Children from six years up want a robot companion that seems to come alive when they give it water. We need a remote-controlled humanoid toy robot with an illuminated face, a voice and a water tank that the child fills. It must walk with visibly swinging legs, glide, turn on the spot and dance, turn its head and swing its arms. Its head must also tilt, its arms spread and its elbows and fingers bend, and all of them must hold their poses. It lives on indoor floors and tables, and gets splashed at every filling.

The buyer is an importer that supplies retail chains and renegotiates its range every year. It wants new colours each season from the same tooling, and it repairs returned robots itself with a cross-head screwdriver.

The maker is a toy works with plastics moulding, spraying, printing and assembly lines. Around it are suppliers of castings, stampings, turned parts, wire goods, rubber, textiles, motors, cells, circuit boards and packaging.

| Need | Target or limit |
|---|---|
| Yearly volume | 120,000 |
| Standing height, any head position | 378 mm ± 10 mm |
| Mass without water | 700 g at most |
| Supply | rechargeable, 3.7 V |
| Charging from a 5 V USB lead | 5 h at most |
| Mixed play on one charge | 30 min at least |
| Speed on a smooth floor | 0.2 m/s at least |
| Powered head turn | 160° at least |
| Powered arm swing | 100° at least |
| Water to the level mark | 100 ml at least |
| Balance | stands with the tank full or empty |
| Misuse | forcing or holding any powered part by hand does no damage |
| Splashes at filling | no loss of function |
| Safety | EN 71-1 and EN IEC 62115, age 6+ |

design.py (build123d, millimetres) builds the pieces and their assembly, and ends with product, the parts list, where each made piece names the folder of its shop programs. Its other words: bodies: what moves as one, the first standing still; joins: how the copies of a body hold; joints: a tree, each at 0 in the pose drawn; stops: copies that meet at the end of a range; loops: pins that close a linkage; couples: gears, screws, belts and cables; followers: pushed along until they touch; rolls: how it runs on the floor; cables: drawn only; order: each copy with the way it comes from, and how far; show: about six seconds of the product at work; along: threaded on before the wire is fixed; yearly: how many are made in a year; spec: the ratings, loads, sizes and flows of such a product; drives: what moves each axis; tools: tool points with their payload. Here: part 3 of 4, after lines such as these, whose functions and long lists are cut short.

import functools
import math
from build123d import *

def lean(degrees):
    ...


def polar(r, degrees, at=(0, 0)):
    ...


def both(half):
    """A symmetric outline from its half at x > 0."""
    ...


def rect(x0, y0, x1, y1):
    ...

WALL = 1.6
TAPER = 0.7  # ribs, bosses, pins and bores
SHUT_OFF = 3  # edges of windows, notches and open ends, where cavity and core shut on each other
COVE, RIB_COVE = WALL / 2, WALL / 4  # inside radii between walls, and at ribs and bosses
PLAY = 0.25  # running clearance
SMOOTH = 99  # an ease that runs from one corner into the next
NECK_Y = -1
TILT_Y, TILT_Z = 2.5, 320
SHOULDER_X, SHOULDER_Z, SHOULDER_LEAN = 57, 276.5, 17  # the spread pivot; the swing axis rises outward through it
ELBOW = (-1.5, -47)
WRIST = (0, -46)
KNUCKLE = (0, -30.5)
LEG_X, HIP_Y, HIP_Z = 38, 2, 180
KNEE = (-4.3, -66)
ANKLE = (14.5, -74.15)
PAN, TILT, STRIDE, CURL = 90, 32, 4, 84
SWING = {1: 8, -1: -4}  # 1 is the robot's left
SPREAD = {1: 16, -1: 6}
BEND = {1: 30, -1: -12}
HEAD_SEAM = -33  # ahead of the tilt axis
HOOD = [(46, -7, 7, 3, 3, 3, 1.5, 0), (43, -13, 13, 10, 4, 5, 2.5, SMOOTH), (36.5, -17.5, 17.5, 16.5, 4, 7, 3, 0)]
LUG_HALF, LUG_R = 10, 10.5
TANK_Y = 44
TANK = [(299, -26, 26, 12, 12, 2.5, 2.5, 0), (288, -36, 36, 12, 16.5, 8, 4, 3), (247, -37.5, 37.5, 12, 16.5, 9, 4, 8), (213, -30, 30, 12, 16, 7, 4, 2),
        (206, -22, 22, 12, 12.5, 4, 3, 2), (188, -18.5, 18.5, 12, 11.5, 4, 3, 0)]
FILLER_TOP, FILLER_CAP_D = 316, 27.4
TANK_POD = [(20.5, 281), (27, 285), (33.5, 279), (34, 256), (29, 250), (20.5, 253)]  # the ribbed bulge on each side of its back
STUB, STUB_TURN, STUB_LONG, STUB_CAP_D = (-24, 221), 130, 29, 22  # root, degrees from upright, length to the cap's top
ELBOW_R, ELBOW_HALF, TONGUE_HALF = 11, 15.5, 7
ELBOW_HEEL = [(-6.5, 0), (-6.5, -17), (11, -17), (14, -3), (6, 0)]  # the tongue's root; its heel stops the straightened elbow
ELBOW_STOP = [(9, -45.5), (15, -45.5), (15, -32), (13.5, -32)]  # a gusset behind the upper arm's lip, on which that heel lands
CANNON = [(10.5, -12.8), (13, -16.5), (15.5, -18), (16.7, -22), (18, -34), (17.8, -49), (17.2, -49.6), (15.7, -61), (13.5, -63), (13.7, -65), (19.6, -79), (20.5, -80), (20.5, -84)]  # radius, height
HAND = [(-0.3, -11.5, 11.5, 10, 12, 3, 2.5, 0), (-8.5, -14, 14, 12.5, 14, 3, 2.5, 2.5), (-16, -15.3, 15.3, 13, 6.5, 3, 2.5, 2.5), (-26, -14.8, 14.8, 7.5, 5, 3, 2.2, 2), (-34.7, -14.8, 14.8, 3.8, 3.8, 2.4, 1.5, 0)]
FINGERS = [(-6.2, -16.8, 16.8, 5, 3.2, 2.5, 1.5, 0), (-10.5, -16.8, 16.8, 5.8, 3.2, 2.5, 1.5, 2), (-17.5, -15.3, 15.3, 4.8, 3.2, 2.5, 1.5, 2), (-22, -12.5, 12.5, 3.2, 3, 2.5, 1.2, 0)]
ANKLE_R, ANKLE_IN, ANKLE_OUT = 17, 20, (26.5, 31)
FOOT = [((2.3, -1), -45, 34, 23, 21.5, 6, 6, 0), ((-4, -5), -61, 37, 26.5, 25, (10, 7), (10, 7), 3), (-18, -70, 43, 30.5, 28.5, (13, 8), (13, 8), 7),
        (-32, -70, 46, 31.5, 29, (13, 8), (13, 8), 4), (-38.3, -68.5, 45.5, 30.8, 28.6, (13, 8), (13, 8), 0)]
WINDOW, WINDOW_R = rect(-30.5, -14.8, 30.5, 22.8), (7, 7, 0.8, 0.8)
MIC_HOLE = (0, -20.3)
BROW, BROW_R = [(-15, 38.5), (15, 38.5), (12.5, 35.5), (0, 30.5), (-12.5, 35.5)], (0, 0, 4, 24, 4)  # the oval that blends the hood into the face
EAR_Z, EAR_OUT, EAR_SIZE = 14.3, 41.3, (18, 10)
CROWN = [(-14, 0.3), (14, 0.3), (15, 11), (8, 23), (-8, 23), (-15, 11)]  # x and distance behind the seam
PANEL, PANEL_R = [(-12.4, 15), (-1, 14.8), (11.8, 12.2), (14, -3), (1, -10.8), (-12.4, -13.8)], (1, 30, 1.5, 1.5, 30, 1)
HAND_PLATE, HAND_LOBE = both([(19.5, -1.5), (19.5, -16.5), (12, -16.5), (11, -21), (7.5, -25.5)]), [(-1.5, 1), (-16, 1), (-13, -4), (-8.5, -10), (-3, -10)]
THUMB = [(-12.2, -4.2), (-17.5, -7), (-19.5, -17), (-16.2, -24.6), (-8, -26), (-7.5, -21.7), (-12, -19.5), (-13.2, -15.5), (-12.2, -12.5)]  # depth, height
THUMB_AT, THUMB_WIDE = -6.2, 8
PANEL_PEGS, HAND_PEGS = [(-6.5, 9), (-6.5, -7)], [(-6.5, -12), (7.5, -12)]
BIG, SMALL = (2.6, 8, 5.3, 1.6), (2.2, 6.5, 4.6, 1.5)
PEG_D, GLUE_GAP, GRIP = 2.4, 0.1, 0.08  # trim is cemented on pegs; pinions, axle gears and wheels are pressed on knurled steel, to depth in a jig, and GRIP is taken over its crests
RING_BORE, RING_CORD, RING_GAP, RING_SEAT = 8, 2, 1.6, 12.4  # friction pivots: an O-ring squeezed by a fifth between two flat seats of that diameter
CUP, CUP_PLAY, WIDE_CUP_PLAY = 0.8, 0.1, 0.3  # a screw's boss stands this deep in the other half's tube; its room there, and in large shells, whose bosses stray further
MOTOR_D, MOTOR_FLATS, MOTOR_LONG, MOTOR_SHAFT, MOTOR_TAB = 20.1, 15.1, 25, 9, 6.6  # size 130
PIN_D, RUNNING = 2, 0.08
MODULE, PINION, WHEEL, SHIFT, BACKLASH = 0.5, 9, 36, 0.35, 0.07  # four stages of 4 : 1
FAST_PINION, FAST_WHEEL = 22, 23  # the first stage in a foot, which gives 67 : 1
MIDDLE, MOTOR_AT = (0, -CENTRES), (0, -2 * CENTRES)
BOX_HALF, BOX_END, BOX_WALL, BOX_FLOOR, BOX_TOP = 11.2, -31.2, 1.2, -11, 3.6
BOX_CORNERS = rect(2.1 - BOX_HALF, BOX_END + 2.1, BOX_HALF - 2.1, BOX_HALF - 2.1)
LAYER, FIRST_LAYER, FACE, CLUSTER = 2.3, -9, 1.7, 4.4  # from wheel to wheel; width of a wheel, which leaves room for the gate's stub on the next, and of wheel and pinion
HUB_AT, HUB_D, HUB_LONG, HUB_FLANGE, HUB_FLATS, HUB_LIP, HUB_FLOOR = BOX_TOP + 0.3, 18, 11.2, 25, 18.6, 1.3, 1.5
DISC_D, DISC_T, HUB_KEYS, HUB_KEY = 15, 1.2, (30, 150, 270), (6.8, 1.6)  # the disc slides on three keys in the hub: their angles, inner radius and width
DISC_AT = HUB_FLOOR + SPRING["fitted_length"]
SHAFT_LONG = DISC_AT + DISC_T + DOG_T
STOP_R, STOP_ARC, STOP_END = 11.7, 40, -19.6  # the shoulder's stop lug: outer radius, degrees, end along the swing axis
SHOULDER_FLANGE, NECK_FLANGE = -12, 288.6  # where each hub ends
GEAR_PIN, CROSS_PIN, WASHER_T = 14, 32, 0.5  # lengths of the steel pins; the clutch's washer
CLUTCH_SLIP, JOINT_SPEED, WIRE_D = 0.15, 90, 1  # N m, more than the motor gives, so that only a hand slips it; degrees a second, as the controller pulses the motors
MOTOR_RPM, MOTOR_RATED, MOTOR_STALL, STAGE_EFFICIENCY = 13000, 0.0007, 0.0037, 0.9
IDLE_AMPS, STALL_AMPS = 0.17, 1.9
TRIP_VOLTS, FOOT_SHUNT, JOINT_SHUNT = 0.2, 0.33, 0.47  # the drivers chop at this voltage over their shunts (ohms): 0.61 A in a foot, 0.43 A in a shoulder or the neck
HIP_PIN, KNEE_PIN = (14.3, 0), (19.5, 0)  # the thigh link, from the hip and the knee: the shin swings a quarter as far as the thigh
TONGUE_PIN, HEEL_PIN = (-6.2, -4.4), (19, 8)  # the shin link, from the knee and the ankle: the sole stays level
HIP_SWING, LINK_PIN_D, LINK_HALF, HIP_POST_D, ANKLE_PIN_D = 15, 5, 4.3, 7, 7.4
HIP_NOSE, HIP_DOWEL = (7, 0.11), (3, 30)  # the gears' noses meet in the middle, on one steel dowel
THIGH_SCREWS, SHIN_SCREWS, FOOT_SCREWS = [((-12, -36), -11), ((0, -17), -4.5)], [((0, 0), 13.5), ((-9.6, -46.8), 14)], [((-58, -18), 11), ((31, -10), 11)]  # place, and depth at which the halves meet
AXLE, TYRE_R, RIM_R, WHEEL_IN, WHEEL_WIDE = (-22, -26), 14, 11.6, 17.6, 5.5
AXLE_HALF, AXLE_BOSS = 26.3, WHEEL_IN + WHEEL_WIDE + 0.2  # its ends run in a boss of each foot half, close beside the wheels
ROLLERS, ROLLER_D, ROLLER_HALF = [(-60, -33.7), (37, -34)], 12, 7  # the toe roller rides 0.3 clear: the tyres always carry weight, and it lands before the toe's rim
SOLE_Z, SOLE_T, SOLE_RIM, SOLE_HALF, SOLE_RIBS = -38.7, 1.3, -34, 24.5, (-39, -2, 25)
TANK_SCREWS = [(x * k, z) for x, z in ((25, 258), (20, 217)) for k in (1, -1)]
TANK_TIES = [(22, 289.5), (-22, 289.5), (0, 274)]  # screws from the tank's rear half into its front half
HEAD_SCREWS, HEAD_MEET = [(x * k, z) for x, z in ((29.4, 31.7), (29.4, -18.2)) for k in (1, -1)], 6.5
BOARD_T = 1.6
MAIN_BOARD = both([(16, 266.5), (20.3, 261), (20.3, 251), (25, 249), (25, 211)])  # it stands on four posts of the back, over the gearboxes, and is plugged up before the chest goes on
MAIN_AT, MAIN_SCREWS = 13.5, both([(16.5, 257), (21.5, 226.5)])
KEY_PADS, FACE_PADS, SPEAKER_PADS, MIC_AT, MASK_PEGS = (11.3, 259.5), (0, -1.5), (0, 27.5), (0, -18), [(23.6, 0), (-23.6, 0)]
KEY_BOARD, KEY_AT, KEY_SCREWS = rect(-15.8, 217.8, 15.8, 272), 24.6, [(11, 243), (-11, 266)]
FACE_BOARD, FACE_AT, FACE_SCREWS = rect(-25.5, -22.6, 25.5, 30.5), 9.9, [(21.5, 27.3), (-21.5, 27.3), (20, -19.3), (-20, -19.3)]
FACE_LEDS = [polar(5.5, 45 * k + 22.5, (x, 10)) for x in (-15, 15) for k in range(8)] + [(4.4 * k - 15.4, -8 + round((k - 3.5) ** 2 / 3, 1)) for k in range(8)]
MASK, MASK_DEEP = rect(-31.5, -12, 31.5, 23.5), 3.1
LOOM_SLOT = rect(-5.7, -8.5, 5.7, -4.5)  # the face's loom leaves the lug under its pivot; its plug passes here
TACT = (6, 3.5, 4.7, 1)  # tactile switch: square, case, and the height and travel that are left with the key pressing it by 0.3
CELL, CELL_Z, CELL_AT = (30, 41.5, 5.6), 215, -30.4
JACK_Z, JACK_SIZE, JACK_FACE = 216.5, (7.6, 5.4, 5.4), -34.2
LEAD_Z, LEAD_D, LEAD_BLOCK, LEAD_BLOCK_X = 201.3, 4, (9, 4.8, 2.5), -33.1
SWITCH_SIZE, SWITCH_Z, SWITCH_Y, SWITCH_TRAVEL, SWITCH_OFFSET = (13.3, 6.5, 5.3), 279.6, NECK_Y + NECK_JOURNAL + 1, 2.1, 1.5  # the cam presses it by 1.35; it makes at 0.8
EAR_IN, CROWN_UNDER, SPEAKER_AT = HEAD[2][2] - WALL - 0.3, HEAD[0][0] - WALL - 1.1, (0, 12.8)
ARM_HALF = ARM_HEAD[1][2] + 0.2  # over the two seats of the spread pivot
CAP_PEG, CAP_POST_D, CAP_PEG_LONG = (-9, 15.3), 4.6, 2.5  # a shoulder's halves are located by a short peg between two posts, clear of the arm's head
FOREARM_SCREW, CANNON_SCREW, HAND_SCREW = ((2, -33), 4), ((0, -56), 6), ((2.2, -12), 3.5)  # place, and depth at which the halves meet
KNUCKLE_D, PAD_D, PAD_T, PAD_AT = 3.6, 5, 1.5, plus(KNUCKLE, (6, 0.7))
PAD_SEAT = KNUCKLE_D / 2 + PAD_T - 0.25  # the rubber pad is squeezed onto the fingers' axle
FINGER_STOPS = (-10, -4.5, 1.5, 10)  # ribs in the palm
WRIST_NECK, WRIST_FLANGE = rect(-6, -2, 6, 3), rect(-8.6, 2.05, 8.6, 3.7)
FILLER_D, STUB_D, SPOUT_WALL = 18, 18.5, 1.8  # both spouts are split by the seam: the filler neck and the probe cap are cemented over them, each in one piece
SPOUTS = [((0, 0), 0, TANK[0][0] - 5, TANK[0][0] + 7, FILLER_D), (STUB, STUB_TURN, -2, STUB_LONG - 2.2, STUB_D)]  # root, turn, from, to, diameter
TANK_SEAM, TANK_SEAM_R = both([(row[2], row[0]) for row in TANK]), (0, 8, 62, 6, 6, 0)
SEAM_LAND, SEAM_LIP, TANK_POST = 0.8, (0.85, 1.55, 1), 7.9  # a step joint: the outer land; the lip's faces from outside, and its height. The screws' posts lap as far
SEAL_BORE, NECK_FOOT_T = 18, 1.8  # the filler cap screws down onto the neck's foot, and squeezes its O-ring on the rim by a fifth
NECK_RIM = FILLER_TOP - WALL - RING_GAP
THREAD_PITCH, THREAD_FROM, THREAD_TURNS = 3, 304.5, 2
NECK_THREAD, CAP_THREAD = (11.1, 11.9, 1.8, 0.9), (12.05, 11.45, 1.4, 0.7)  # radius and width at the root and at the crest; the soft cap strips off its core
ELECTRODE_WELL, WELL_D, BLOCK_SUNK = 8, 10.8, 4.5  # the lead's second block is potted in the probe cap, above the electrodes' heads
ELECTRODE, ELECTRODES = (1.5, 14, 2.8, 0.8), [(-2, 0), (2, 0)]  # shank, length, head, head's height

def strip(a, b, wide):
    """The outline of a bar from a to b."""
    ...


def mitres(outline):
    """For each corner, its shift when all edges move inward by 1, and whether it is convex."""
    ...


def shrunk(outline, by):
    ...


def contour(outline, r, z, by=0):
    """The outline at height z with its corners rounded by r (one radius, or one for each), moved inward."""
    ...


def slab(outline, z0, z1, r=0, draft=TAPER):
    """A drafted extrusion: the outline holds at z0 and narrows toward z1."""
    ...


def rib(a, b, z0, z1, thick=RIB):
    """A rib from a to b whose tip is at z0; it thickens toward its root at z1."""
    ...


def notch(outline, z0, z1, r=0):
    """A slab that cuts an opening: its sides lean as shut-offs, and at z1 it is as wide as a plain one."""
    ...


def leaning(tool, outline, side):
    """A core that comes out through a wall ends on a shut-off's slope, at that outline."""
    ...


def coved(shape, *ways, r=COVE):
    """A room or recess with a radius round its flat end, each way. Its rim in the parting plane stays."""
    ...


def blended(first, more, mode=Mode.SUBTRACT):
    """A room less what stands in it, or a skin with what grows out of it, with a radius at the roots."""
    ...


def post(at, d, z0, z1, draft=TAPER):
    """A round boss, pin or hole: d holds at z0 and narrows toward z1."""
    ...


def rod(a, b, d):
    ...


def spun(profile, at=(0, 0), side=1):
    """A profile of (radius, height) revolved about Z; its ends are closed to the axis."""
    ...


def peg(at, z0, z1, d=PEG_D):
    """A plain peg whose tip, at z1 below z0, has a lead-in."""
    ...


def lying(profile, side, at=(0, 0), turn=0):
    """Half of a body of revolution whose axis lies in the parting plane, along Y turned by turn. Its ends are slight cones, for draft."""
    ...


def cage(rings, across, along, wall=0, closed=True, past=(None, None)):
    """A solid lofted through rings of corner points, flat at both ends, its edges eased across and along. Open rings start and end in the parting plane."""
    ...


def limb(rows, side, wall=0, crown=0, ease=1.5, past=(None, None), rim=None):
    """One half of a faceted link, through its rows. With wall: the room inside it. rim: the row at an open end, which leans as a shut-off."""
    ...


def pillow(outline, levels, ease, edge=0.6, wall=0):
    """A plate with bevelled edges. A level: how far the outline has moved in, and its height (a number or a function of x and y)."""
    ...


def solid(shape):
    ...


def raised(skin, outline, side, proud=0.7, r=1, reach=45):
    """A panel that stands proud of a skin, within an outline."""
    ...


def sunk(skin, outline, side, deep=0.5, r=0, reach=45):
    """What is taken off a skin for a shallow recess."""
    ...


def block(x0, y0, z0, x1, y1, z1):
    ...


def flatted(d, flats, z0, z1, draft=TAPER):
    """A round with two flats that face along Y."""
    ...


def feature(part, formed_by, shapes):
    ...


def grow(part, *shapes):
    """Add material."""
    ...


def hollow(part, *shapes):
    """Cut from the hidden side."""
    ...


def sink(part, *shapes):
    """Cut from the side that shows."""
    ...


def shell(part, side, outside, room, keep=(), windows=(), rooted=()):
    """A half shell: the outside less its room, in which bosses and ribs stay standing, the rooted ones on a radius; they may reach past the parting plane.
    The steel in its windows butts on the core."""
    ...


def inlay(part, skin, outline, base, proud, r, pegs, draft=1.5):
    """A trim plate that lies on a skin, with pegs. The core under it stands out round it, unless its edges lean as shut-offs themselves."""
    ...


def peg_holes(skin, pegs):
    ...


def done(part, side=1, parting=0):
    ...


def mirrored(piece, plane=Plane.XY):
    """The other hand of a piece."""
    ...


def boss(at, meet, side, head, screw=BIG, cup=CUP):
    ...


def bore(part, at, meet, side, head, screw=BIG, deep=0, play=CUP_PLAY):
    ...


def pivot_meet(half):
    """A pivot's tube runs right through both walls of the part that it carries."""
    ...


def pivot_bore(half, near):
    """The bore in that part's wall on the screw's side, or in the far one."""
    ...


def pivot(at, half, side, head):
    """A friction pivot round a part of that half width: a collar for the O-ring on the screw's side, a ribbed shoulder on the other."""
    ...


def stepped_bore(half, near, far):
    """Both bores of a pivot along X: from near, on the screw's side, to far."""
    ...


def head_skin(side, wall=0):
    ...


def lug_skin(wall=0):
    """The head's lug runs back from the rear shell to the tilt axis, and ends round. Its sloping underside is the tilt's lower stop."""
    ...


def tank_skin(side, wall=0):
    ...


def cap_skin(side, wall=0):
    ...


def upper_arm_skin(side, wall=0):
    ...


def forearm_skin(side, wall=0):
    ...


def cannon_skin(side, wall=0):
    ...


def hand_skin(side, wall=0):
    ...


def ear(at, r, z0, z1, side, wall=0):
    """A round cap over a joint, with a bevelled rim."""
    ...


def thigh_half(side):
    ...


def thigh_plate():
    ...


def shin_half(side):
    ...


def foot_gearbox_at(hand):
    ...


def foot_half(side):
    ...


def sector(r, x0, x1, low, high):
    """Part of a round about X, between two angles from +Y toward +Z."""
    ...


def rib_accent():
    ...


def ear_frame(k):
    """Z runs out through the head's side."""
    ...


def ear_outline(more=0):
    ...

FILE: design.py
def head_half(side):
    with BuildPart() as part:
        keep = [boss(at, HEAD_MEET, side, -1) for at in HEAD_SCREWS] + [rib((k * (EAR_IN - 1.9), EAR_Z - 4), (k * (EAR_IN - 1.9), EAR_Z + 4), side * 2.5, side * 40) for k in (1, -1)]
        if side > 0:
            keep += [boss(at, FACE_AT + BOARD_T, 1, -1, SMALL) for at in FACE_SCREWS]
            shell(part, 1, [head_skin(1), limb(HOOD, 1, ease=3), raised(functools.partial(head_skin, 1), BROW, 1, 0.8, BROW_R, 22)], [head_skin(1, WALL), limb(HOOD, 1, WALL, ease=3, past=(None, 0.3))], keep,
                  [slab(WINDOW, 15, 30, WINDOW_R, -TAPER), post(MIC_HOLE, 1.8, 30, 14, 0)])
            for at in FACE_SCREWS:
                bore(part, at, FACE_AT + BOARD_T, 1, -1, SMALL, 5.5)
        else:
            keep += [rib((k * 14.6, CROWN_UNDER - 2.2), (k * 19, CROWN_UNDER - 2.2), -3, -40) for k in (1, -1)]  # ledges for the crown
            lug = lug_skin(WALL)
            lug = lug.fillet(COVE, [edge for edge in lug.edges() if abs(edge.center().X) > 1 and edge.center().Z < -5])
            shell(part, -1, [blended(head_skin(-1), [lug_skin()], Mode.ADD)], [coved(head_skin(-1, WALL), (0, 1, 0), (0, -1, 0)), lug], keep)
            seat = Location(Plane((0, 0, 0), x_dir=(1, 0, 0), z_dir=(0, 1, 0))) * slab(shrunk([(-15.65, -1), (15.65, -1), *CROWN[2:]], -0.15), CROWN_UNDER, 44, (0, 0, 12, 9, 9, 12), 0)
            hollow(part, leaning(seat, rect(-30, 20, 30, 43), side), notch(LOOM_SLOT, HEAD_SEAM, HEAD_SEAM - 12, 1))
            feature(part, "slide", [Pos(0, 0, HEAD_SEAM) * stepped_bore(LUG_HALF, -70, 12)])
            part.slide = "-X"
        for at in HEAD_SCREWS:
            bore(part, at, HEAD_MEET, side, -1, play=WIDE_CUP_PLAY)
        outline, r = ear_outline(0.1)
        hollow(part, *(leaning(ear_frame(k) * slab(outline, EAR_IN, 40, r, 0), rect(-39, 0, 39, 30), side) for k in (1, -1)))
    return done(part, side)


def make_head_front():
    return head_half(1)


def make_head_rear():
    return head_half(-1)


def make_face_window():
    base, flange = FACE_AT + BOARD_T + MASK_DEEP - 0.3, slab(shrunk(WINDOW, -1.4), 14, 30, [r + 1.4 for r in WINDOW_R])
    with BuildPart() as part:
        grow(part, solid(slab(shrunk(WINDOW, 0.05), 14, 30, WINDOW_R) & head_skin(1, 0.15)), solid(flange & head_skin(1, WALL + 0.06)))
        hollow(part, solid(slab(shrunk(WINDOW, -1.9), 14, 30, [r + 1.9 for r in WINDOW_R], SHUT_OFF) & head_skin(1, WALL + 1.2)), solid(slab(shrunk(WINDOW, 1.6), 14, 30, (5.5, 5.5, 0.5, 0.5), 1) & head_skin(1, 1.55)))
    return done(part, 1, 14)


def make_light_mask():
    """A black tray with a hole over each LED."""
    with BuildPart() as part:
        shell(part, 1, [slab(MASK, 0, MASK_DEEP, 3)], [slab(shrunk(MASK, 1.2), 0, MASK_DEEP - 1.2, 2)], [peg(at, MASK_DEEP, -BOARD_T, 2 - GLUE_GAP) for at in MASK_PEGS])
        sink(part, *(post(at, 3, 4, 1, 0) for at in FACE_LEDS))
        hollow(part, slab(rect(-7.5, MASK[0][1] - 1, 7.5, MASK[2][1] + 1), 0, MASK_DEEP - 1.2))  # bridges the shift registers
    return done(part)


def make_ear():
    (outline, r), (flange, flange_r) = ear_outline(), ear_outline(1.2)
    long = EAR_OUT - EAR_IN
    with BuildPart() as part:
        grow(part, slab(flange, -1.2, 0, flange_r, 0), slab(outline, -0.5, long - 1, r), slab(shrunk(outline, 0.08), long - 1, long, r - 0.1, 40))
        hollow(part, slab(shrunk(outline, 1.3), -1.3, long - 1.4, r - 1.3))
    return done(part, 1, -1.2)


def make_crown():
    """The speaker's dome, with three slots; the speaker is glued under its flange."""
    rings = [[(x * (1 - f), 0.3 + (y - 0.3) * (1 - f) + z * lean(1), z) for x, y in CROWN] for f, z in ((0, 0), (0.02, 2.8), (0.2, 5.8), (0.55, 7))]
    dome = lambda wall: cage(rings, [1, 1, *[SMOOTH] * 4], [0, SMOOTH, SMOOTH, 0], wall, past=(1.4, None))
    with BuildPart() as part:
        grow(part, slab(rect(-18, -1.5, 18, 27), -1.3, 0, 2, 0), dome(0))
        sink(part, *(slab(rect(-w, y, w, y + 1.5), 2, 12, 0.7, -TAPER) for w, y in ((7.5, 6), (6.5, 10), (5, 14))))
        hollow(part, dome(1.3))
    return done(part, 1, -1.3)


# ======== Arms ========
def shoulder_half(side):
    lip = SHOULDER_FLANGE - HUB_LIP
    with BuildPart() as part:
        keep = pivot((0, 0), ARM_HALF, side, -1) + [rib((SHOULDER_FLANGE + 0.7, -8), (SHOULDER_FLANGE + 0.7, 8), side * (ARM_HALF + 0.7), side * 30)]
        keep += [slab(rect(-15, k * (HUB_FLATS / 2 + 0.09), SHOULDER_FLANGE, k * (HUB_FLATS / 2 + 1.4)), 0, side * 30, draft=-TAPER) for k in (1, -1)]  # keys for the hub's flats
        keep += [post(CAP_PEG, CAP_POST_D, side * 0.1, side * 30, -TAPER)]
        ridge = cage([[(x, y, side * h) for x, y, h in ring] for ring in ([(-10, 19.7, 0), (-8.5, 19.7, 10.5), (5, 19.7, 8), (7, 19.7, 0)], [(0, 23.7, 0), (0.4, 23.7, 1.6), (1.6, 23.7, 1.2), (2.2, 23.7, 0)])], [0] * 4, [0, 0], closed=False)
        shell(part, side, [cap_skin(side), ridge], [cap_skin(side, WALL)], keep, [post(at, PEG_D + GLUE_GAP, side * 30, side * 18, 0) for at in PANEL_PEGS])
        if side > 0:  # the arm's zero: the controller runs this lug onto the trunk and reads the stall at the driver's shunt, while the clutch stays seated
            grow(part, sector(STOP_R, STOP_END, -14.6, 0, STOP_ARC), post(CAP_PEG, PEG_D, 0.5, -CAP_PEG_LONG))
        bore(part, (0, 0), pivot_meet(ARM_HALF), side, -1)
        slot = [(SHOULDER_FLANGE + 0.4, -26), (26, -26), (26, -1), (12, -1), (12, -8), (SHOULDER_FLANGE + 0.4, -12)]
        bores = rod((12, -1.2, 0), (27, -1.2, 0), 2 * ARM_HALF + 0.3), rod((STOP_END - 2, 0, 0), (lip, 0, 0), HUB_D + 0.2)
        hollow(part, notch(slot, 0, side * (ARM_HALF + 0.2)), *(leaning(tool, rect(STOP_END - 1, -20, 26, 20), side) for tool in bores))
        if side < 0:
            hollow(part, post(CAP_PEG, PEG_D + PLAY, 0, -14))
    return done(part, side)


def shoulder_panel(screw_hole):
    with BuildPart() as part:
        inlay(part, functools.partial(cap_skin, 1), PANEL, 16, 1.1, PANEL_R, PANEL_PEGS)
        if screw_hole:
            sink(part, post((0, 0), 5.6, 30, 21, 0))
    return done(part, 1, 16)


def upper_arm_half(side):
    disc = lambda wall: ear(ELBOW, ELBOW_R, 0, ELBOW_HALF, side, wall)
    with BuildPart() as part:
        keep = pivot(ELBOW, TONGUE_HALF, side, -1) + [post((3, -17), PEG_D, -6.5, 30, -TAPER) if side > 0 else post((3, -17), 4.6, -3.5, -30, -TAPER)]
        keep.append(slab(ELBOW_STOP, 0, side * 30, draft=-TAPER))
        seats = [solid(rod((k * (ARM_HALF - 1), 0, 0), (k * (ARM_HALF + 1), 0, 0), RING_SEAT + 0.6) & slab(rect(-ARM_HALF, -9, ARM_HALF, 9), 0, side * 9, draft=0.5)) for k in (1, -1)]
        shell(part, side, [upper_arm_skin(side), disc(0), *seats], [upper_arm_skin(side, WALL), disc(WALL)], keep)
        sink(part, spun([(5, ELBOW_HALF - 0.5), (5.7, ELBOW_HALF + 0.1)], ELBOW, side))
        bore(part, ELBOW, pivot_meet(TONGUE_HALF), side, -1)
        hollow(part, leaning(stepped_bore(ARM_HALF, 12, -12), rect(-11, -9, 11, 9), side),
               solid(post(ELBOW, 2 * ELBOW_R + 1.15, side * (TONGUE_HALF + 0.25), 0, -SHUT_OFF) - post(ELBOW, RING_SEAT + 0.6, -20, 20, 0)))
        if side < 0:
            hollow(part, post((3, -17), PEG_D + PLAY, -2.5, -7, 0))
    return done(part, side)


def elbow_tongue(side, wall=0):
    return post((0, 0), 2 * (ELBOW_R - 0.3 - wall), 0, side * (TONGUE_HALF - wall), 1) + slab(shrunk(ELBOW_HEEL, wall), 0, side * (TONGUE_HALF - wall), 0, 1)


def elbow_bore(side):
    return post((0, 0), pivot_bore(TONGUE_HALF, side < 0), side * 10, side * 4, 0)


def forearm_half(side):
    skin = functools.partial(forearm_skin, side)
    with BuildPart() as part:
        keep = [post((0, 0), 2 * (ELBOW_R + 0.5 + WALL), side * (TONGUE_HALF - WALL), side * 30, -1)]
        room = [coved(skin(WALL), (0, -1, 0)), coved(elbow_tongue(side, WALL), (0, 0, side))]
        shell(part, side, [skin(0), elbow_tongue(side)], room, keep, rooted=[boss(*FOREARM_SCREW, side, -1, SMALL)])
        sink(part, coved(post((0, 0), 2 * ELBOW_R + 1, side * TONGUE_HALF, side * 30, -1), (0, 0, -side), r=RIB_COVE), elbow_bore(side))
        if side > 0:
            sink(part, *(sunk(skin, strip(a, b, 1.8), 1, 0.4, 0.8) for a, b in (((-5, -31.5), (4, -23)), ((-1, -36), (6, -29)), ((2, -39.5), (7, -35)))))
        bore(part, *FOREARM_SCREW, side, -1, SMALL)
        hollow(part, Pos(*WRIST) * leaning(slab(shrunk(WRIST_NECK, -0.05), 0, side * 4.05), rect(-9, -0.15, 9, 9), side))
    return done(part, side)


def cannon_half(side):
    with BuildPart() as part:
        oval = lying([(1.5, -21), (5.5, -24), (7.4, -29), (7.4, -41), (5.5, -46), (1.5, -48.5)], side, (-13.2, 0))
        hose = lying([(2, -21), *((4.4 - k % 2 * 0.7, -25 - 1.25 * k) for k in range(19)), (2, -52)], side, (15.6, 0))
        lamp = pillow(rect(-4.5, -52, 4.5, -22), [(0, side * 14), (0.2, side * 18.2), (1.4, side * 19.2)], 4, 0.4)
        room = lying([(r - WALL * 1.1, z) for r, z in [(CANNON[0][0], CANNON[0][1] - 2), *(CANNON[k] for k in (1, 3, 4, 5, 7)), (13.4, -62), *CANNON[9:11], (20.6, -80.7), (20.8, CANNON[-1][1] - 2)]], side)
        shell(part, side, [cannon_skin(side), elbow_tongue(side), oval, hose, lamp], [room, elbow_tongue(side, WALL)], [boss(*CANNON_SCREW, side, -1, SMALL)])
        sink(part, elbow_bore(side), slab(rect(-2.1, -49.5, 2.1, -24.5), side * 18.7, side * 22, 2, -10))  # the lamp lies sunk in its rim
        bore(part, *CANNON_SCREW, side, -1, SMALL)
        r, end = CANNON[-1]
        hollow(part, leaning(rod((0, end, 0), (0, end - 5, 0), 2 * r), rect(-24, end - 4, 24, 0), side))
    return done(part, side)


def make_muzzle_ring():
    r = CANNON[-1][0]
    with BuildPart() as part:
        grow(part, spun([(r - 2, -3), (r - 1.7, 0), (r, 0), (r - 0.2, 1.2), (16.4, 6.4), (15.1, 6.6)]))
        hollow(part, spun([(r - 3.3, -3.1), (r - 4.1, 3.6), (15.08, 3.6), (15.08, 7)]))
    return done(part)


def make_muzzle_dome():
    with BuildPart() as part:
        arc = lambda r, low, high: [(r * math.sin(a) / math.sin(1), low + (high - low) * (math.cos(a) - math.cos(1)) / (1 - math.cos(1))) for a in (1 - k / 12 for k in range(12))]
        grow(part, spun([(16.2, 2.4), (16.1, 3.6), (15.02, 3.6), *arc(14.95, 6.2, 11)]))
        hollow(part, spun([(13.7, 2.3), *arc(13.6, 5.7, 9.7)]))
    return done(part, 1, 2.4)


def hand_half(side):
    with BuildPart() as part:
        keep = [boss(*HAND_SCREW, side, -1, SMALL)] + [rib((x, KNUCKLE[1] + 2.3), (x, KNUCKLE[1] + 5.5), -0.02, -12) for x in FINGER_STOPS] * (side < 0)  # the straightened fingers' stops
        keep += [post(PAD_AT, PAD_D + 0.2, PAD_SEAT, 12, -TAPER)] * (side > 0)
        wrist = [slab(WRIST_NECK, 0, side * 4), slab(WRIST_FLANGE, 0, side * 6.5)]
        thumb = slab(rect(THUMB_AT - THUMB_WIDE / 2 - 0.05, THUMB[0][1] + 0.05, THUMB_AT + THUMB_WIDE / 2 + 0.05, THUMB[-1][1] - 0.05), -9, -20, draft=-TAPER)
        shell(part, side, [hand_skin(side), *wrist], [hand_skin(side, 1.4), slab(rect(-4.6, -3, 4.6, 2.3), 0, side * 2.6)], keep, peg_holes(hand_skin(1), HAND_PEGS) if side > 0 else [thumb])
        bore(part, *HAND_SCREW, side, -1, SMALL)
        hollow(part, rod((-19, KNUCKLE[1], 0), (19, KNUCKLE[1], 0), KNUCKLE_D + 0.1))
    return done(part, side)


def hand_plate():
    with BuildPart() as part:
        inlay(part, functools.partial(hand_skin, 1), shrunk(HAND_PLATE, -0.2), 0.3, 1.15, 0.8, HAND_PEGS, SHUT_OFF)
        edge = [(r[2], r[0]) for r in HAND[:3]]
        lobe = SIDEWAYS * slab(HAND_LOBE, -20, 20, (0, 0, 3, 3, 2), 0)  # it laps over the palm on both sides
        grow(part, *(solid(lobe & slab([(k * (x + 0.06), y) for x, y in edge] + [(k * (x + 1.25), y) for x, y in edge[::-1]], 0.8, -11)) for k in (1, -1)))
        sink(part, *(spun([(0.4, 13.5), (1.2, 14.4)], (x, -14)) for x in (-3.5, 0, 3.5)))
    return done(part, 1, 0.3)


def make_fingers():
    """Four fingers in one, on an axle that a rubber pad brakes."""
    half = FINGERS[0][2]
    with BuildPart() as part:
        cheeks = [lying([(4.4, k * (half - 1.6)), (4.4, k * (half + 0.2)), (2.2, k * (half + 0.9))], s, turn=90) for k in (1, -1) for s in (1, -1)]
        arms = [slab(rect(k * (half - 1.6), -8, k * (half - 0.2), 0), 0, s * 3) for k in (1, -1) for s in (1, -1)]
        grow(part, limb(FINGERS, 1), limb(FINGERS, -1))
        hollow(part, limb(FINGERS, 1, 1.5), slab(shrunk([(r[1], r[0]) for r in FINGERS] + [(r[2], r[0]) for r in FINGERS[::-1]], 1.5), 0, -5, draft=-TAPER))
        grow(part, *cheeks, *arms, rod((0.9 - half, 0, 0), (half - 0.9, 0, 0), KNUCKLE_D))
        grow(part, *(slab(rect(a, 0.5, b, 3.4), 0, 1.5) for a, b in ((-11, -9), (-3, 11))))  # stop tabs, on both sides of the pad
        sink(part, *(sunk(lambda wall: limb(FINGERS, 1, wall), strip((x, -8), (x * 0.85, -23), 1), 1, 0.55, reach=9) for x in (-7.8, 0, 7.8)))
    return done(part)


def make_thumb():
    with BuildPart() as part:
        root = rect(-13, THUMB[-1][1], -10.3, THUMB[0][1])
        grow(part, slab(THUMB, 0, -THUMB_WIDE, (0, 2, 4, 5, 1.5, 1.5, 2, 3, 0)), slab(root, 0, 0.2 - THUMB_WIDE, 0, 0.7))
        hollow(part, slab(shrunk(THUMB, 1.4), 0.1, 1.5 - THUMB_WIDE, 0))
    return done(part, -1)


# ======== Tank ========
def seam_band(outer, inner, z0, z1, draft):
    """A band along the tank's seam, between two distances from its outside; it narrows toward z1."""
    def radii(by):
        return [r and max(r - (by if convex else -by), 0.2) * (by < 1 or r > 6) for r, (_, convex) in zip(TANK_SEAM_R + TANK_SEAM_R[::-1], mitres(TANK_SEAM))]
    return slab(shrunk(TANK_SEAM, outer), z0, z1, radii(outer), draft) - slab(shrunk(TANK_SEAM, inner), z0, z1, radii(inner), -draft)


def spout_gaps():
    return [Pos(*at) * Rot(Z=turn) * block(SPOUT_WALL - d / 2, a - 1, -3, d / 2 - SPOUT_WALL, b, 3) for at, turn, a, b, d in SPOUTS]


def tank_half(side):
    """The halves are cemented and screwed: the front half's lip lies in a rebate of the rear half, and its posts in cups."""
    skin, front, lap, wells = functools.partial(tank_skin, side), TANK[0][3], SEAM_LIP[2], TANK_SCREWS + TANK_TIES
    with BuildPart() as part:
        beads = [(STUB_D / 2 + out, a + on) for a in (11, 14.4) for out, on in ((0, 0), (0.9, 0.6), (0.9, 1.4), (0, 2))]
        spouts = [lying([(d / 2, a), *beads * (at == STUB), (d / 2, b - 0.6), (d / 2 - 0.5, b)], side, at, turn) for at, turn, a, b, d in SPOUTS]
        mouths = [Pos(*at) * Rot(Z=turn) * leaning(lying([(d / 2 - SPOUT_WALL, a - 1), (d / 2 - SPOUT_WALL, b + 2)], side), rect(-d, a - 5, d, b + 1.5), side) for at, turn, a, b, d in SPOUTS]
        trim = [raised(skin, both([(17, 283), (19, 240), (13, 216)]), -1, 0.7), lying([(1.5, 256), (3.2, 253), (3.2, 226), (1.5, 222)], -1).moved(Pos(0, 0, -15.6)),
                spun([(8, 15.5), (7.6, 18.2), (5.6, 18.2), (5, 17.5), (3, 17.5), (2.4, 18.4)], (0, 263), -1), raised(skin, rect(-17, 261.8, 17, 264.2), -1, 1.3),
                *(raised(skin, [(k * x, z) for x, z in TANK_POD], -1, 1.1, 2) for k in (1, -1)),
                *(raised(skin, strip((k * 24, z - 3), (k * 32, z + 3), 2.2), -1, 1.8) for k in (1, -1) for z in (266, 270.5, 275))] if side < 0 else []
        room = coved(skin(WALL), (0, 1, 0), (0, -1, 0)) if side > 0 else skin(WALL)
        shell(part, side, [skin(0), *spouts, *trim], [room, *mouths], [post(at, TANK_POST, -lap, 30, -TAPER) if side > 0 else post(at, TANK_POST + 2.2, 0, -30, -TAPER) for at in wells])
        if side > 0:
            grow(part, solid(seam_band(*SEAM_LIP[:2], 0.3, -lap, 1).cut(*spout_gaps())))
            hollow(part, *(post(at, BIG[2] + 0.2, -lap - 1, front - WALL) for at in TANK_SCREWS), *(post(at, BIG[0] + 0.3, 9, front + 1, 0) for at in TANK_SCREWS))
            for at in TANK_TIES:
                bore(part, at, -lap, 1, -1, deep=front - WALL + lap)
        else:
            hollow(part, seam_band(SEAM_LAND, WALL + 0.5, 0, -lap - GLUE_GAP, 1), *(post(at, TANK_POST + WIDE_CUP_PLAY, -lap, 0.1, -TAPER) for at in wells))
            sink(part, *(post(at, BIG[2] + 0.15, -lap, -30, -TAPER) for at in TANK_SCREWS))
            sink(part, *(post(at, BIG[2], -lap - BIG[3], -30, -TAPER) for at in TANK_TIES), *(post(at, BIG[0] + 0.3, -lap, -5, 0) for at in TANK_TIES))
            grow(part, *(slab(rect(x - 1, 277.6, x + 1, 278.6), -16.5, -17.6, draft=0) for x in (k * (4 + 3 * n) for k in (1, -1) for n in range(5))))  # the highest level
    return done(part, side)


def make_tank_front():
    return tank_half(1)


def make_tank_rear():
    return tank_half(-1)


def thread(sizes, z):
    """A right-hand thread about Z, whose middle starts on +X at that height."""
    root, crest, wide, narrow = sizes
    sunk_in = root + (root - crest) / 4
    section = Face(Wire.make_polygon([(r, 0, h / 2) for r, h in ((sunk_in, -1.25 * wide + narrow / 4), (crest + 0.03, -narrow), (crest, narrow), (sunk_in, 1.25 * wide - narrow / 4))]))
    return Pos(0, 0, z) * Solid.sweep(section, Wire([Edge.make_helix(THREAD_PITCH, THREAD_PITCH * THREAD_TURNS, root)]), is_frenet=True)


def make_filler_neck():
    """It lies along X in its mould, with its foot at x = 0; a slide forms the bore and the sealing rim."""
    long, lay = NECK_RIM - TANK[0][0], Location(Plane((0, 0, 0), x_dir=(0, 1, 0), z_dir=(1, 0, 0)))
    with BuildPart() as part:
        grow(part, lay * spun([(FILLER_D / 2, 0.03), (FILLER_CAP_D / 2, 0.15), (FILLER_CAP_D / 2, NECK_FOOT_T - 0.05), (NECK_THREAD[0], NECK_FOOT_T), (NECK_THREAD[0], long + 0.5)]))
        grow(part, lay * thread(NECK_THREAD, THREAD_FROM - TANK[0][0]))
        feature(part, "slide", [lay * spun([(FILLER_D / 2 + GLUE_GAP / 2, -0.5), (FILLER_D / 2 + 0.2, long), (12.5, long), (13, 60)])])
        part.slide = "+X"
    return done(part)


def cap(part, d, long):
    """A cap's outside, its top at z = 0 and its mouth downward, with grip flutes above a step."""
    grow(part, spun([(d / 2 + 0.3, -long), (d / 2 + 0.15, -7), (d / 2 - 0.05, -6.6), (d / 2 - 0.15, -1), (d / 2 - 1, 0)]))
    sink(part, *(post(polar(d / 2 + 0.9, a), 3, -5.5, 1, -1) for a in range(15, 360, 30)))


def make_filler_cap():
    """A screw cap; its O-ring sits on a spigot under the top."""
    long, r = FILLER_TOP - TANK[0][0] - NECK_FOOT_T, CAP_THREAD[0]
    under = (NECK_THREAD[3] + CAP_THREAD[3]) / 2 + 0.35  # its thread bears on the lower flank of the neck's
    with BuildPart() as part:
        cap(part, FILLER_CAP_D, long)
        spigot = post((0, 0), SEAL_BORE + 0.1, 0, -WALL - 3.5) - post((0, 0), SEAL_BORE - 2.4, 0, -6, -TAPER)
        hollow(part, solid(spun([(r + 0.5, -long - 0.1), (r + 0.1, -long + 0.7), (r - 0.08, -WALL)]).cut(spigot, thread(CAP_THREAD, THREAD_FROM - FILLER_TOP - under))))
    return done(part, 1, -long)


def make_probe_cap():
    r = STUB_D / 2
    with BuildPart() as part:
        cap(part, STUB_CAP_D, 12)
        hollow(part, solid(spun([(r + 0.55, -12.1), (r + 0.15, -11), (r + GLUE_GAP / 2, -WALL)]) - post((0, 0), WELL_D + 2.8, 0, -ELECTRODE_WELL - 2, 1)))
        sink(part, post((0, 0), WELL_D, 0.1, -ELECTRODE_WELL, 1), *(post(at, ELECTRODE[0] + GLUE_GAP / 2, 0, -ELECTRODE_WELL - 3, 0) for at in ELECTRODES))  # the lead's cores are spot-welded to the electrodes here
    return done(part, 1, -12)


def make_potting():
    """Resin, poured into the probe cap's well round the electrodes' heads and the lead with its block."""
    with BuildPart() as part:
        add(post((0, 0), WELL_D - 0.06, -0.3, -ELECTRODE_WELL, 1))
        add([Pos(0, 0, -BLOCK_SUNK) * make_lead_block(), post((0, 0), LEAD_D, 0, ELECTRODE[3] - ELECTRODE_WELL, 0), *(post(at, ELECTRODE[2] + 0.05, ELECTRODE[3] - ELECTRODE_WELL + 0.05, -9, 0) for at in ELECTRODES)], mode=Mode.SUBTRACT)
    return part.part


def electrode_profile():
    d, long, head, high = ELECTRODE
    return [(0, -long), (d / 2 - 0.15, -long), (d / 2, 0.3 - long), (d / 2, 0), (head / 2, 0), (head / 2, high - 0.2), (head / 2 - 0.2, high), (0, high)]


def make_electrode():
    with BuildPart() as part:
        with BuildSketch(Plane.XZ):
            Polygon(*electrode_profile(), align=None)
        revolve(axis=Axis.Z)
    return part.part

# ======== Left and right ========
@functools.cache
def make_left_thigh_outer():
    return thigh_half(1)


def make_right_thigh_outer():
    return mirrored(make_left_thigh_outer())


@functools.cache
def make_left_thigh_inner():
    return thigh_half(-1)


def make_right_thigh_inner():
    return mirrored(make_left_thigh_inner())


@functools.cache
def make_left_shin_outer():
    return shin_half(1)


def make_right_shin_outer():
    return mirrored(make_left_shin_outer())


@functools.cache
def make_left_shin_inner():
    return shin_half(-1)


def make_right_shin_inner():
    return mirrored(make_left_shin_inner())


@functools.cache
def make_left_foot_outer():
    return foot_half(1)


def make_right_foot_outer():
    return mirrored(make_left_foot_outer())


@functools.cache
def make_left_foot_inner():
    return foot_half(-1)


def make_right_foot_inner():
    return mirrored(make_left_foot_inner())


@functools.cache
def make_left_upper_arm_outer():
    return upper_arm_half(1)


def make_right_upper_arm_outer():
    return mirrored(make_left_upper_arm_outer())


@functools.cache
def make_left_upper_arm_inner():
    return upper_arm_half(-1)


def make_right_upper_arm_inner():
    return mirrored(make_left_upper_arm_inner())


@functools.cache
def make_left_shoulder_front():
    return shoulder_half(1)

def make_right_shoulder_front():
    return mirrored(make_left_shoulder_front(), Plane.YZ)


@functools.cache
def make_left_shoulder_rear():
    return shoulder_half(-1)


def make_right_shoulder_rear():
    return mirrored(make_left_shoulder_rear(), Plane.YZ)


@functools.cache
def make_left_front_panel():
    return shoulder_panel(False)


def make_right_front_panel():
    return mirrored(make_left_front_panel(), Plane.YZ)


@functools.cache
def make_right_rear_panel():
    return shoulder_panel(True)


def make_left_rear_panel():
    return mirrored(make_right_rear_panel(), Plane.YZ)


@functools.cache
def make_left_thigh_plate():
    return thigh_plate()


def make_right_thigh_plate():
    return mirrored(make_left_thigh_plate())


@functools.cache
def make_left_rib_accent():
    return rib_accent()


def make_right_rib_accent():
    return mirrored(make_left_rib_accent(), Plane.YZ)


def make_cannon_outer():
    return cannon_half(1)


def make_forearm_outer():
    return mirrored(forearm_half(1))


def make_cannon_inner():
    return cannon_half(-1)


def make_forearm_inner():
    return mirrored(forearm_half(-1))


def make_hand_back():
    return mirrored(hand_half(1))


def make_palm():
    return mirrored(hand_half(-1))


def make_hand_plate():
    return mirrored(hand_plate())


# ======== Axle and boards ========
def axle_profile():
    r, half = PIN_D / 2, AXLE_HALF
    return [(0, -half), (r - 0.2, -half), (r, 0.3 - half), (r, half - 0.3), (r - 0.2, half), (0, half)]


def make_axle():
    with BuildPart() as part:
        with BuildSketch(Plane.XZ):
            Polygon(*axle_profile(), align=None)
        revolve(axis=Axis.Z)
    return part.part


def board(outline, screws, pegs=()):
    with BuildPart() as part:
        with BuildSketch():
            add(Face(contour(outline, 1, 0)))
            for places, d in ((screws, SMALL[0] + 0.2), (pegs, 2)):
                for at in places:
                    with Locations(at):
                        Circle(d / 2, mode=Mode.SUBTRACT)
        extrude(amount=BOARD_T, dir=(0, 0, 1))
    return part.part


def make_main_board():
    return board(MAIN_BOARD, MAIN_SCREWS)


def make_key_board():
    return board(KEY_BOARD, KEY_SCREWS)


def make_face_board():
    return board(FACE_BOARD, FACE_SCREWS, MASK_PEGS)


# ======== Bought parts ========
def turned(profile):
    with BuildPart() as part:
        with BuildSketch(Plane.XZ):
            Polygon(*profile, align=None)
        revolve(axis=Axis.Z)
    return part.part


def tapping_screw(d, long, head, high):
    with BuildPart() as part:
        add(turned([(0, -long), (0.1 * d, -long), (d / 2, 0.8 * d - long), (d / 2, 0), (head / 2, 0), (head / 2, 0.58 * high), (head / 3, high), (0, high)]))
        with Locations((0, 0, high)):  # the cross recess
            for turn in (0, 90):
                Box(d, d / 4, high, rotation=(0, 0, turn), mode=Mode.SUBTRACT)
    return part.part


def make_screw():
    return tapping_screw(*BIG[:2], 4.9, 2.16)


def make_small_screw():
    return tapping_screw(*SMALL[:2], 4.2, 1.83)


def steel_pin(low, high, d=PIN_D):
    r = d / 2
    return turned([(0, low), (r - 0.2, low), (r, low + 0.2), (r, high - 0.2), (r - 0.2, high), (0, high)])


def make_hip_dowel():
    return steel_pin(0, HIP_DOWEL[1], HIP_DOWEL[0])


def make_gear_pin():
    return steel_pin(0, GEAR_PIN)


def make_grooved_pin():
    """The grooves that grip the output gear are left off"""
    return steel_pin(0, GEAR_PIN)


def make_cross_pin():
    return steel_pin(0, CROSS_PIN)


def make_washer():
    return turned(rect(1.6, 0, 3.5, WASHER_T))


def o_ring(bore_d):
    with BuildPart() as part:
        Torus((bore_d + RING_CORD) / 2, RING_CORD / 2)
    return part.part


def make_friction_ring():
    return o_ring(RING_BORE)


def make_knuckle_pad():
    return turned([(0, 0), (0, -PAD_T), (PAD_D / 2 - 0.3, -PAD_T), (PAD_D / 2, 0)])


def make_filler_seal():
    return o_ring(SEAL_BORE)


def make_motor():
    """Its two terminals are bent over."""
    with BuildPart() as part:
        add([flatted(MOTOR_D, MOTOR_FLATS, 0, 5 - MOTOR_LONG, 0), flatted(MOTOR_D - 1, MOTOR_FLATS - 1, -1, -MOTOR_LONG, 0), post((0, 0), 6.1, 1.6, -MOTOR_LONG - 1.5, 0)])
        with Locations((MOTOR_TAB, 0, -MOTOR_LONG), (-MOTOR_TAB, 0, -MOTOR_LONG)):
            Box(0.4, 2, 2.4)
        Cylinder(PIN_D / 2 + 0.02, 5.2, mode=Mode.SUBTRACT)
    return part.part


def make_motor_shaft():
    return steel_pin(-2.5, MOTOR_SHAFT)


def make_cell():
    with BuildPart() as part:
        Box(*CELL, align=(Align.CENTER, Align.CENTER, Align.MIN))
        fillet(part.edges().filter_by(Axis.Y), 1.5)
    return part.part


def make_speaker():
    return turned([(0, -1.1), (4.9, -1.9), (11.2, -0.6), (12, -0.6), (12, 0), (14, 0), (14, -1.1), (11.7, -1.1), (11.4, -3.1), (6.75, -3.1), (6.75, -5), (0, -5)])


def make_microphone():
    return turned([(0, 0), (3, 0), (3, 2.5), (2.8, 2.7), (0, 2.7)])


def make_tact_switch():
    with BuildPart() as part:
        Box(TACT[0], TACT[0], TACT[1], align=(Align.CENTER, Align.CENTER, Align.MIN))
        with Locations((0, 0, 0.15)), GridLocations(1, 4.5, 1, 2):
            Box(9, 0.7, 0.3)
        with Locations((0, 0, TACT[1])):
            Cylinder(1.85, 2 * (0.8 + TACT[3]), mode=Mode.SUBTRACT)
    return part.part


def make_tact_button():
    return turned(rect(0, TACT[1] - 0.8, 1.75, TACT[2]))


def make_home_switch():
    """Its face is at z = 0, and the plunger stands on the origin."""
    with BuildPart() as part:
        with Locations((SWITCH_OFFSET, 0, 0)):
            Box(SWITCH_SIZE[0], SWITCH_SIZE[2], SWITCH_SIZE[1], align=(Align.CENTER, Align.CENTER, Align.MAX))
            with Locations((0, 0, -SWITCH_SIZE[1])), GridLocations(5.08, 1, 3, 1):
                Box(0.9, 0.4, 5)
        Cylinder(0.85, 2 * (SWITCH_TRAVEL + 1.6), mode=Mode.SUBTRACT)
    return part.part


def make_home_plunger():
    return turned([(0, -1.6), (0.8, -1.6), (0.8, 1.9), (0.3, 2.4), (0, 2.4)])


def make_lead_block():
    with BuildPart() as part:
        Box(*LEAD_BLOCK, align=(Align.CENTER, Align.CENTER, Align.MIN))
        Cylinder(LEAD_D / 2, 3 * LEAD_BLOCK[2], mode=Mode.SUBTRACT)
    return part.part


def make_charging_socket():
    """Its mouth is at z = 0."""
    long, wide, high = JACK_SIZE
    with BuildPart() as part:
        Box(wide, high, long, align=(Align.CENTER, Align.CENTER, Align.MAX))
        add(turned(rect(0.35, 1 - long, 1.4, 0)), mode=Mode.SUBTRACT)
        with Locations((0, -1.5, -long)), GridLocations(3.6, 1, 2, 1):
            Box(0.3, 1.2, 3)
    return part.part


SIDEWAYS = Location(Plane((0, 0, 0), x_dir=(0, 1, 0), z_dir=(1, 0, 0)))  # halves that part left and right
FACING = Location(Plane.XZ)  # halves that part front and back
TRUNK = FACING
PELVIS_AT = Pos(0, HIP_Y, HIP_Z) * SIDEWAYS
TANK_AT = Pos(0, TANK_Y, 0) * FACING
TURNED = Pos(0, NECK_Y, 0) * Rot(Z=PAN) * Pos(0, TILT_Y, TILT_Z)
NECK_AT = TURNED * SIDEWAYS
HEAD_AT = TURNED * Rot(X=-TILT) * Pos(0, HEAD_SEAM, 0) * FACING
MAIN_BOARD_AT = TRUNK * Pos(0, 0, MAIN_AT)
UPRIGHT = Rot(X=-90)  # stands a piece's Z up along a link's Y
HANDS = {1: "left", -1: "right"}


def arm_frames(hand):
    """Swing axis, cap, upper arm and forearm."""
    axis = Pos(hand * SHOULDER_X, 0, SHOULDER_Z) * Rot(Y=-hand * SHOULDER_LEAN)
    upper = axis * Rot(X=-SWING[hand]) * Rot(Y=-hand * SPREAD[hand]) * SIDEWAYS
    return axis, axis * Rot(X=-SWING[hand]) * FACING, upper, upper * Pos(*ELBOW) * Rot(Z=-BEND[hand])


def bearing(a, b=(0, 0)):
    """The direction in which a lies from b."""
    return math.degrees(math.atan2(a[1] - b[1], a[0] - b[0]))


def four_bar(centre, arm, anchor, link):
    """How far an arm on that centre and a link on that anchor have turned from standing straight, when their ends meet."""
    r, long, apart = math.hypot(*arm), math.hypot(*link), math.dist(centre, anchor)
    opening = math.degrees(math.acos((r * r + apart * apart - long * long) / (2 * r * apart)))
    turn = min(((bearing(anchor, centre) + k * opening - bearing(arm) + 180) % 360 - 180 for k in (1, -1)), key=abs)
    return turn, bearing(polar(r, bearing(arm) + turn, centre), anchor) - bearing(link)


def leg_angles(thigh):
    """The angles of thigh, shin, foot, thigh link and shin link."""
    swung = lambda arm, turn, at=(0, 0): polar(math.hypot(*arm), bearing(arm) + turn, at)
    span = lambda joint, pin, anchor: (joint[0] + pin[0] - anchor[0], joint[1] + pin[1] - anchor[1])
    knee = swung(KNEE, thigh)
    shin, upper = four_bar(knee, KNEE_PIN, HIP_PIN, span(KNEE, KNEE_PIN, HIP_PIN))
    foot, lower = four_bar(swung(ANKLE, shin, knee), HEEL_PIN, swung(TONGUE_PIN, thigh, knee), span(ANKLE, HEEL_PIN, TONGUE_PIN))
    return thigh, shin, foot, upper, lower


def leg_frames(hand):
    """Thigh, shin, foot, thigh link and shin link."""
    a, b, c, upper, lower = leg_angles(hand * STRIDE)
    hip = PELVIS_AT * Pos(0, 0, hand * LEG_X)
    thigh = hip * Rot(Z=a)
    shin = thigh * Pos(*KNEE) * Rot(Z=b - a)
    about = lambda pin, turn: Pos(*pin) * Rot(Z=turn) * Pos(-pin[0], -pin[1])
    return thigh, shin, shin * Pos(*ANKLE) * Rot(Z=c - b), hip * about(HIP_PIN, upper), thigh * Pos(*KNEE) * about(TONGUE_PIN, lower - a)


# ======== Putting it together: each function places its pieces, and returns the steps that build its group ========
PLACES, BODIES = {}, {"trunk": []}
JOINS, JOINTS, STOPS, LOOPS, COUPLES, FOLLOWERS, DRIVES, CABLES, WHEELS = ([] for _ in range(9))
MOTORS = {}  # the body and frame of each


def spot(frame, *at):
    return [round(c, 3) for c in (frame * Pos(*at)).position]


def way(frame, x=0, y=0, z=0):
    return [round(c, 6) for c in (frame * Pos(x, y, z)).position - frame.position]


def fit(name, place, body, **joins):
    """Place a copy on a body; press="Pin-1" joins it to that copy."""
    PLACES.setdefault(name, []).append(place)
    copy = f"{name}-{len(PLACES[name])}"
    BODIES.setdefault(body, []).append(copy)
    JOINS.extend([copy, other, how] for how, other in joins.items())
    return copy


def put(frame, side, *copies, travel=60, **more):
    """A step: the copies come along the frame's Z, from that side."""
    return {"put": list(copies), "from": way(frame, z=side), "travel": travel, **more}


def group(name, frame, side, steps, travel=100):
    return [{"group": name, "steps": steps}, put(frame, side, "@" + name, travel=travel)]


def screws(frame, body, head, places, size=BIG, hand=1, travel=60):
    """A step: screws from side head, each at a place and the depth at which its bosses meet."""
    name, side = "Screw" if size == BIG else "Small screw", head * hand
    return put(frame, side, *(fit(name, frame * Pos(*at, hand * meet + side * size[3]) * Rot(X=90 - 90 * side), body) for at, meet in places), travel=travel)


def joint(name, on, moves, frame, at=(0, 0), limits=None, axis=(0, 0, 1), kind="hinge", **more):
    JOINTS.append({"name": name, "type": kind, "on": on, "moves": moves, "at": spot(frame, *at), "axis": way(frame, *axis), **({"range": [round(v, 2) for v in limits]} if limits else {}), **more})


def meshed(turn, count, mate, toward):
    """The angle at which a gear meshes with one that stands at turn; it lies in direction toward from that one."""
    return toward + 180 + (180 - (turn - toward) * count) / mate


def gearbox(name, on, box, out, turn, fast=False):
    """A motor and four stages that drive the joint name. Returns the steps and the output gear's axle."""
    case, steps = fit("Gearbox case", box, on), []
    motor = fit("Motor", box * Pos(*MOTOR_AT, BOX_FLOOR), on, press=case, snap=case)
    shaft = fit("Motor shaft", box * Pos(*MOTOR_AT, BOX_FLOOR), name + " rotor")
    pin = fit("Gear pin", box * Pos(*MIDDLE, BOX_FLOOR + 0.1), on)
    axle = fit("Axle", box * Pos(0, 0, BOX_TOP + 0.6 - WHEEL_IN), out) if fast else fit("Grooved pin", box * Pos(0, 0, BOX_FLOOR + 0.4), out)
    last = driven = fit("Axle gear" if fast else "Output gear", box * Rot(Z=turn), out, press=axle)
    first = ("Fast cluster gear", "Fast pinion", FAST_WHEEL, FAST_PINION) if fast else ("Cluster gear", "Motor pinion", WHEEL, PINION)
    train = [("gear 3", "Long cluster gear", MIDDLE, 2, WHEEL, PINION, -90), ("gear 2", "Cluster gear", (0, 0), 1, WHEEL, PINION, 90),
             ("gear 1", first[0], MIDDLE, 0, WHEEL, PINION, -90), ("rotor", first[1], MOTOR_AT, 0, *first[2:], -90)]
    drive, ratio = name, 1
    for stage, piece, at, layer, wheel, small, toward in train:
        body, turn, ratio = f"{name} {stage}", meshed(turn, wheel, small, toward), ratio * wheel / small
        gear = fit(piece, box * Pos(*at, FIRST_LAYER + layer * LAYER) * Rot(Z=turn), body, **({"press": shaft} if stage == "rotor" else {}))
        joint(body, on, body, box, at)
        COUPLES.append({"follows": body, "drive": drive, "ratio": -wheel / small, "between": [gear, driven]})
        steps.insert(0, put(box, 1, gear, travel=50))
        drive, driven = body, gear
    gain, amps = ratio * STAGE_EFFICIENCY ** len(train), TRIP_VOLTS / (FOOT_SHUNT if fast else JOINT_SHUNT)
    limit = MOTOR_STALL * (amps - IDLE_AMPS) / (STALL_AMPS - IDLE_AMPS)  # the motor's torque at its driver's current limit
    DRIVES.append({"joint": name, "by": [motor, shaft], "rated": round(min(MOTOR_RATED, limit) * gain, 3), "peak": round(limit * gain, 3),
                   "speed": round(0.8 * 6 * MOTOR_RPM / ratio) if fast else JOINT_SPEED})
    MOTORS[name] = on, box * Pos(*MOTOR_AT, BOX_FLOOR - MOTOR_LONG)
    steps = [{"put": [case]}, put(box, -1, motor, shaft), put(box, 1, pin, axle), *steps, put(box, 1, last), put(box, 1, fit("Gearbox lid", box, on)),
             screws(box, on, 1, [(at, 0) for at in BOX_CORNERS[::2]], SMALL)]
    return steps, axle


def clutch(frame, body):
    """The slip clutch on a gearbox's output: hub, spring, disc, dog, washer and screw."""
    stack = [("Clutch hub", 0), ("Clutch spring", HUB_FLOOR), ("Clutch disc", DISC_AT), ("Clutch dog", DISC_AT + DISC_T), ("Washer", SHAFT_LONG), ("Small screw", SHAFT_LONG + WASHER_T)]
    return [put(frame, 1, fit(name, frame * Pos(0, 0, HUB_AT + z), body), travel=30) for name, z in stack]


def friction_ring(frame, body, at, half, side):
    return fit("Friction ring", frame * Pos(*at, side * (half + RING_GAP / 2)), body)


def chassis(hand, foot):
    """Gearbox, wheels, sole and rollers of one foot."""
    side, box = HANDS[hand], foot * foot_gearbox_at(hand)
    body, name = side + " foot", side + " wheels"
    joint(name, body, name, box)
    steps, axle = gearbox(name, body, box, name, 0, True)
    WHEELS.append([name])
    for k in (1, -1):
        place = foot * Pos(*AXLE, k * WHEEL_IN) * Rot(X=90 - 90 * k)
        wheel = fit("Wheel", place, name, press=axle)
        WHEELS[-1].append(fit("Tyre", place, name, press=wheel))
        steps += [put(foot, k, wheel), put(foot, k, WHEELS[-1][-1])]
    sole = foot * Pos(0, SOLE_Z) * UPRIGHT
    steps.append(put(sole, -1, fit("Sole", sole, body)))
    for end, at in zip(("toe", "heel"), ROLLERS):
        name = f"{side} {end} roller"
        joint(name, body, name, foot, at)
        WHEELS.append([name, fit("Roller", foot * Pos(*at), name)])
        steps += [put(sole, -1, WHEELS[-1][1]), put(foot, hand, fit("Cross pin", foot * Pos(*at, -CROSS_PIN / 2), body))]
    return steps


def leg(hand):
    side, (thigh, shin, foot, upper, lower) = HANDS[hand], leg_frames(hand)
    half = lambda link, frame, which: fit(f"{side.title()} {link} {which}", frame, f"{side} {link}")
    poses = [leg_angles(a) for a in (-HIP_SWING, hand * STRIDE, HIP_SWING)]
    limits = lambda link, on=None: sorted(p[link] - poses[1][link] - (0 if on is None else p[on] - poses[1][on]) for p in poses[::2])
    joint(side + " hip", "trunk", side + " thigh", thigh, limits=limits(0), **({"holds_by": "load"} if hand < 0 else {}))
    joint(side + " knee", side + " thigh", side + " shin", shin, limits=limits(1, 0))
    joint(side + " ankle", side + " shin", side + " foot", foot, limits=limits(2, 1))
    joint(side + " thigh link", "trunk", side + " thigh link", upper, HIP_PIN, limits(3))
    joint(side + " shin link", side + " thigh", side + " shin link", lower, TONGUE_PIN, limits(4, 0))
    LOOPS.extend({"between": [f"{side} {link} link", f"{side} {to}"], "at": spot(frame, *pin), "axis": [1, 0, 0]} for link, to, frame, pin in (("thigh", "shin", shin, KNEE_PIN), ("shin", "foot", foot, HEEL_PIN)))
    shin_outer, thigh_outer, foot_outer = half("shin", shin, "outer"), half("thigh", thigh, "outer"), half("foot", foot, "outer")
    instep = fit("Instep", foot * Pos(0, FOOT[0][0][0]) * UPRIGHT, side + " foot", glue=foot_outer)
    return [{"put": [foot_outer]}, *group(side + " chassis", foot, -hand, chassis(hand, foot)), put(foot, -hand, fit("Shin link", lower, side + " shin link")),
            put(foot, -hand, half("foot", foot, "inner")), screws(foot, side + " foot", -1, FOOT_SCREWS, hand=hand), put(foot * UPRIGHT, 1, instep),
            put(thigh, hand, thigh_outer), put(thigh, -hand, fit("Thigh link", upper, side + " thigh link")), put(thigh, -hand, half("thigh", thigh, "inner")),
            screws(thigh, side + " thigh", 1, THIGH_SCREWS, hand=hand), put(shin, hand, shin_outer), put(shin, -hand, half("shin", shin, "inner")), screws(shin, side + " shin", -1, SHIN_SCREWS, hand=hand),
            put(shin, hand, fit("Ankle cap", shin * Pos(*ANKLE, hand * ANKLE_OUT[0]) * Rot(X=90 - 90 * hand), side + " shin", glue=shin_outer),
                fit(side.title() + " thigh plate", thigh, side + " thigh"))]
